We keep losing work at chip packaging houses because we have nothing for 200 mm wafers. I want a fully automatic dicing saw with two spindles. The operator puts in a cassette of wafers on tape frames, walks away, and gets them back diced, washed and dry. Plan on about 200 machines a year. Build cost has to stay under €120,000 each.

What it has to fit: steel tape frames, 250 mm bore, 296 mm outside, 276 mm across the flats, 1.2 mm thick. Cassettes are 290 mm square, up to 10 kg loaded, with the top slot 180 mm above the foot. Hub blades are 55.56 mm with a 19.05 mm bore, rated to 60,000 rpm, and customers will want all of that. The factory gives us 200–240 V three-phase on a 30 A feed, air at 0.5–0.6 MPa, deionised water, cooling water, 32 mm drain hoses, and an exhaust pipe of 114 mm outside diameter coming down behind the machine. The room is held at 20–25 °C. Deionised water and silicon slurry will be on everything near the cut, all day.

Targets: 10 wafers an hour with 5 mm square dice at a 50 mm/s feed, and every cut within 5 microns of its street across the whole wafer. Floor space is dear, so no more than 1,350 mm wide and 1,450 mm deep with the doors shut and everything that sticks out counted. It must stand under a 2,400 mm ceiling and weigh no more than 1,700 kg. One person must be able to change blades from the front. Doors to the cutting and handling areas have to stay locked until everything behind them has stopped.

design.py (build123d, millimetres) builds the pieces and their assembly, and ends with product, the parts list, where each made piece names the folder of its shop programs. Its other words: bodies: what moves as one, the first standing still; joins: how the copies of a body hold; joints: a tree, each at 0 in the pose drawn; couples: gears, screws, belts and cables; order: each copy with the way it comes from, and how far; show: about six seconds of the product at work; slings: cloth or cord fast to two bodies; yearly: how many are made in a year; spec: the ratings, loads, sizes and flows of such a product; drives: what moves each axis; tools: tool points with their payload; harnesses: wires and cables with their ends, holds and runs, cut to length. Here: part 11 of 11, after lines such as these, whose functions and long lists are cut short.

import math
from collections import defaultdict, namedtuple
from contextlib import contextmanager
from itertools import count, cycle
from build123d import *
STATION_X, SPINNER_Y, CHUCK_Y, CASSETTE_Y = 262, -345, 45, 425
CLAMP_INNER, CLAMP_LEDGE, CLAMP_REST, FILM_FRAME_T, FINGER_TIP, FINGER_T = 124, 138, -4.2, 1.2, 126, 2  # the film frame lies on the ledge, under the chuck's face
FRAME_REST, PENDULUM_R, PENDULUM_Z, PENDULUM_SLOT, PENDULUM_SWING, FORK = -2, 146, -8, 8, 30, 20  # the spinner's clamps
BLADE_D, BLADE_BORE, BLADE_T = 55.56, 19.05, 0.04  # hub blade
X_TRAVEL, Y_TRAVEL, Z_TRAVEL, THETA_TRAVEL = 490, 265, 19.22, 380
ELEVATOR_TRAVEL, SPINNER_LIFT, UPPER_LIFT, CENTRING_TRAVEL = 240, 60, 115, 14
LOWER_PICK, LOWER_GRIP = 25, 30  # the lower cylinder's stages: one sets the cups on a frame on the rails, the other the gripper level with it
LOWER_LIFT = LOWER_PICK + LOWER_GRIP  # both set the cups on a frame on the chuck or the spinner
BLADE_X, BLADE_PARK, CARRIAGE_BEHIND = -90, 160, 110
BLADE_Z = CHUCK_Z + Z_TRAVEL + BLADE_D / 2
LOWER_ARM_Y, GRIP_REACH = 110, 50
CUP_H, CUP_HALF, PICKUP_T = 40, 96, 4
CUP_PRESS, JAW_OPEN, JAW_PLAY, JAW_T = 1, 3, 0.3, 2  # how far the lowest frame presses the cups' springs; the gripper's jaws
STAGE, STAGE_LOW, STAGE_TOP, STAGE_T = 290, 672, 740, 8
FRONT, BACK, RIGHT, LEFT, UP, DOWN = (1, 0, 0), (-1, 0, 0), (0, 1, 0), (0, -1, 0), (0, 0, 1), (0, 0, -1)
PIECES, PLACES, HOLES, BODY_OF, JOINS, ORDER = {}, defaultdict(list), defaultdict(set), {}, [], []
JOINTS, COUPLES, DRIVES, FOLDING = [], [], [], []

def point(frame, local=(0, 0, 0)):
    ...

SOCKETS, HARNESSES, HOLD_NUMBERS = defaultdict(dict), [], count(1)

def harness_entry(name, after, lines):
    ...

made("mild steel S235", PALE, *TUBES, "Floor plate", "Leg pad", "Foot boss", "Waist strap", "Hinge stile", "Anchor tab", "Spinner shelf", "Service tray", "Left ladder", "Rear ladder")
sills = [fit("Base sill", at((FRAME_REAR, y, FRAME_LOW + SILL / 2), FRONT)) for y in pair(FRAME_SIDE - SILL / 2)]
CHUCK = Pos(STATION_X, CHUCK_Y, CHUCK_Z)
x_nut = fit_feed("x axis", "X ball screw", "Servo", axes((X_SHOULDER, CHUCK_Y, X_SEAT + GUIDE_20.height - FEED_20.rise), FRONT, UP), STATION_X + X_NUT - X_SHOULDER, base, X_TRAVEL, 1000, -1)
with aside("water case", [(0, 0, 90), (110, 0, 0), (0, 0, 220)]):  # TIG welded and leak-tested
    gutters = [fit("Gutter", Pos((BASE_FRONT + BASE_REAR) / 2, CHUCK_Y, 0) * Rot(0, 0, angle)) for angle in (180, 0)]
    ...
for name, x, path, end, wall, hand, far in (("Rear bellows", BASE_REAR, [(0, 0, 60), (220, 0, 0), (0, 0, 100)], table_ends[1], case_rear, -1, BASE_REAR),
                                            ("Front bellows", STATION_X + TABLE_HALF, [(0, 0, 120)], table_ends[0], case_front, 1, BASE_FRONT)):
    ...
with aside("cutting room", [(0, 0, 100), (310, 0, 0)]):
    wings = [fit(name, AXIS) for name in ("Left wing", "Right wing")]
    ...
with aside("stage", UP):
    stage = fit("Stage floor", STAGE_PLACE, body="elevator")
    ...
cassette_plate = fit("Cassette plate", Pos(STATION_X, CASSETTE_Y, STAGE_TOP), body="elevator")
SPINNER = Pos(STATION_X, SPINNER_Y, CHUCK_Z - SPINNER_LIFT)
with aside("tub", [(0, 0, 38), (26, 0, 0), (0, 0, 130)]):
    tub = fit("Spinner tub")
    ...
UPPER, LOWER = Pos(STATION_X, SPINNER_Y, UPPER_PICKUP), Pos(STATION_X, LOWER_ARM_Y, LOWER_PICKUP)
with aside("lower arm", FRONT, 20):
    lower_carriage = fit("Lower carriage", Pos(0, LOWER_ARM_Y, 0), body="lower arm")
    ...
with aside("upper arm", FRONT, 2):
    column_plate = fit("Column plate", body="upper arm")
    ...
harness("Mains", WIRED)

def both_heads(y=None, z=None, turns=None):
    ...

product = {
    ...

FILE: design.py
    "pieces": PIECES,
    "bodies": {body: [copy for copy in BODY_OF if BODY_OF[copy] == body] for body in dict.fromkeys(BODY_OF.values())},
    "joins": JOINS,
    "joints": JOINTS,
    "couples": COUPLES,
    "drives": DRIVES,
    "slings": FOLDING,  # concertinas of coated cloth, each fast to two bodies
    "tools": [
        {"on": "Porous plate-1", "at": point(CHUCK), "payload_kg": 1},
        {"on": "Porous plate-2", "at": point(SPINNER), "payload_kg": 1},
        {"on": "Blade flange-1", "at": (BLADE_X, CHUCK_Y - BLADE_PARK, BLADE_Z - BLADE_D / 2), "payload_kg": 0.05},
        {"on": "Left-hand blade flange-1", "at": (BLADE_X, CHUCK_Y + BLADE_PARK, BLADE_Z - BLADE_D / 2), "payload_kg": 0.05},
        {"on": upper_pickup, "at": point(UPPER, (0, 0, -CUP_H)), "payload_kg": 0.5},
        {"on": lower_pickup, "at": point(LOWER, (0, 0, -CUP_H)), "payload_kg": 0.5},
        {"on": cassette_plate, "at": (STATION_X, CASSETTE_Y, STAGE_TOP), "payload_kg": 10},
    ],
    # Mains, 3 x 200-240 V, 30 A: cord 4x6, terminal row, main breaker, filter, then two contactors in series and a C16 protector each to
    #   the two spindle inverters (4x2.5), and to the three servo drives (4x2.5) and both stepper drivers (3x1.5); a third protector, before the contactors, feeds the 24 V supply (3x2.5).
    # Spindle inverters: the two spindles, 6.7 A (4x1 screened), and the earth leads of their brushes.
    # Servo drives: X, theta, spinner, 2.8 A (4x0.75 screened), their encoders (6x0.14) and the X home sensor (3x0.14).
    # 24 V, 20 A, through the fuse module: both stepper drivers' logic and brakes (1.5 A, 1.5 mm2), computer (3.8 A), I/O module (2 A), safety relay, sensor board, ioniser, two fans.
    # Stepper drivers: Y1, Z1, Y2, Z2 with both scales; elevator, spray arm with its absolute encoder, both transfer arms; 3 A (4x0.5, 6x0.5 with a brake); home sensors (3x0.14).
    # I/O module: air valves and ejectors (16x0.14); water valves with the cutting water's flow switches, both inlet valves and the leak sensor (12x0.25); the coolant's flow switches (4x0.14);
    #   by the valve manifold (16x0.14) the switches of both nozzle blocks, both shaft locks and both rails, the clamps' pressure switch, the cassette, frame and gripper sensors; the air's pressure switch,
    #   the lift cylinders' reeds (4x0.14, 6x0.14), tower, lamp, keys, and the sensor board, which reads both breakage and both height sensors (3x0.14).
    # Safety relay: stop switch, reset button and both door switches; it drops both contactors, every drive's torque and the air's dump valve (yellow cables).
    #   It releases the doors' locks only when all drives report standstill or, after a stop, when the spindles' longest run-down has passed.
    # Computer: fieldbus through the I/O module and all drives, both cameras and the LAN port (Cat6), USB port, touch screen (USB-C).
    # Air, 6 bar: regulator and dump valve to the valves (cylinders, clamps, covers, shaft locks, gripper, curtain, the spinner's nozzle, the height sensors' jets); from before the dump valve,
    #   the ejectors (both chucks, both arms) and, by the reservoir, the spindles' bearings and the microscopes' hoods.
    # Pure water: inlet valve, regulator, valves and a flowmeter each to both wheel covers, the curtain and the spray arm; a fifth valve rinses the height sensors.
    # Coolant: inlet valve, manifold and flowmeters to both jackets, and back. A leak in the drip pan, or loss of power, shuts both inlet valves.
    "harnesses": [harness_entry(*entry) for entry in HARNESSES],
    "order": ORDER,
    "show": [
        {"move": {"elevator": 175, "lower lift": LOWER_GRIP}, "seconds": 0.3},
        {"move": {"lower arm": GRIP_REACH}, "seconds": 0.1},
        {"move": {"gripper": JAW_OPEN - FILM_FRAME_T}, "seconds": 0.1},
        {"move": {"lower arm": GRIP_REACH + CHUCK_Y - CASSETTE_Y}, "seconds": 0.4},
        {"move": {"gripper": 0, "lower arm": GRIP_REACH + CHUCK_Y - CASSETTE_Y - 10}, "seconds": 0.1},
        {"move": {"lower lift": 0}, "seconds": 0.1},
        {"move": {"lower arm": CHUCK_Y - LOWER_ARM_Y}, "seconds": 0.3},
        {"move": {"lower lift": LOWER_PICK}, "seconds": 0.1},
        {"move": {"lower lift": LOWER_LIFT, "front rail": CENTRING_TRAVEL, "rear rail": CENTRING_TRAVEL, **{f"clamp {k}": 70 for k in (1, 2, 3, 4)}}, "seconds": 0.3},
        {"move": {"lower lift": 0, **{f"clamp {k}": 0 for k in (1, 2, 3, 4)}}, "seconds": 0.3},
        {"move": {"x axis": 215, "lower arm": 0, **both_heads(y=100, turns=2)}, "seconds": 0.6},
        {"move": both_heads(z=19.1, turns=3), "seconds": 0.2},
        {"move": {"x axis": X_TRAVEL, **both_heads(turns=6)}, "seconds": 0.7, "steady": True},
        {"move": both_heads(z=0, turns=7), "seconds": 0.2},
        {"move": {"x axis": 215, "theta": 90, **both_heads(y=135, turns=9)}, "seconds": 0.5},
        {"move": both_heads(z=19.1, turns=10), "seconds": 0.2},
        {"move": {"x axis": X_TRAVEL, **both_heads(turns=13)}, "seconds": 0.7, "steady": True},
        {"move": both_heads(z=0, turns=14), "seconds": 0.2},
        {"move": {"x axis": 0, "theta": 0, "upper arm": CHUCK_Y - SPINNER_Y, "lower arm": -400, "spinner lift": SPINNER_LIFT, **both_heads(y=0)}, "seconds": 0.7},
        {"move": {"upper lift": UPPER_LIFT}, "seconds": 0.3},
        {"move": {"upper lift": 0}, "seconds": 0.3},
        {"move": {"upper arm": 0, "lower arm": 0, "spinner lift": 0}, "seconds": 0.6},
        {"move": {"upper lift": UPPER_LIFT}, "seconds": 0.2},
        {"move": {"spinner": 1080, "spray arm": 60, "elevator": 0, **{f"pendulum {k}": PENDULUM_SWING - 2 for k in (1, 2, 3, 4)}}, "seconds": 0.7},
    ],
    "spec": {
        "grams": 1500000,
        "wafer": 200,
        "rpm": 60000,
        "volts": 230,
        "watts": 6000,
        "bar": 6,
        "range_c": [20, 25],
        "meets": ["deionised water"],
        "wetted": ["Chuck body-1", "Porous plate-1", *gutters, tub, *wings],
        "mates": [
            ["Chuck body-1", "wafer chuck 200", point(CHUCK), UP],
            ["Spinner chuck body-1", "wafer chuck 200", point(SPINNER), UP],
            ["Blade flange-1", "blade spindle", (BLADE_X, CHUCK_Y - BLADE_PARK, BLADE_Z), RIGHT],
            ["Left-hand blade flange-1", "blade spindle", (BLADE_X, CHUCK_Y + BLADE_PARK, BLADE_Z), LEFT],
            [stage_walls[0], "frame slots 200"],
        ],
    },
}
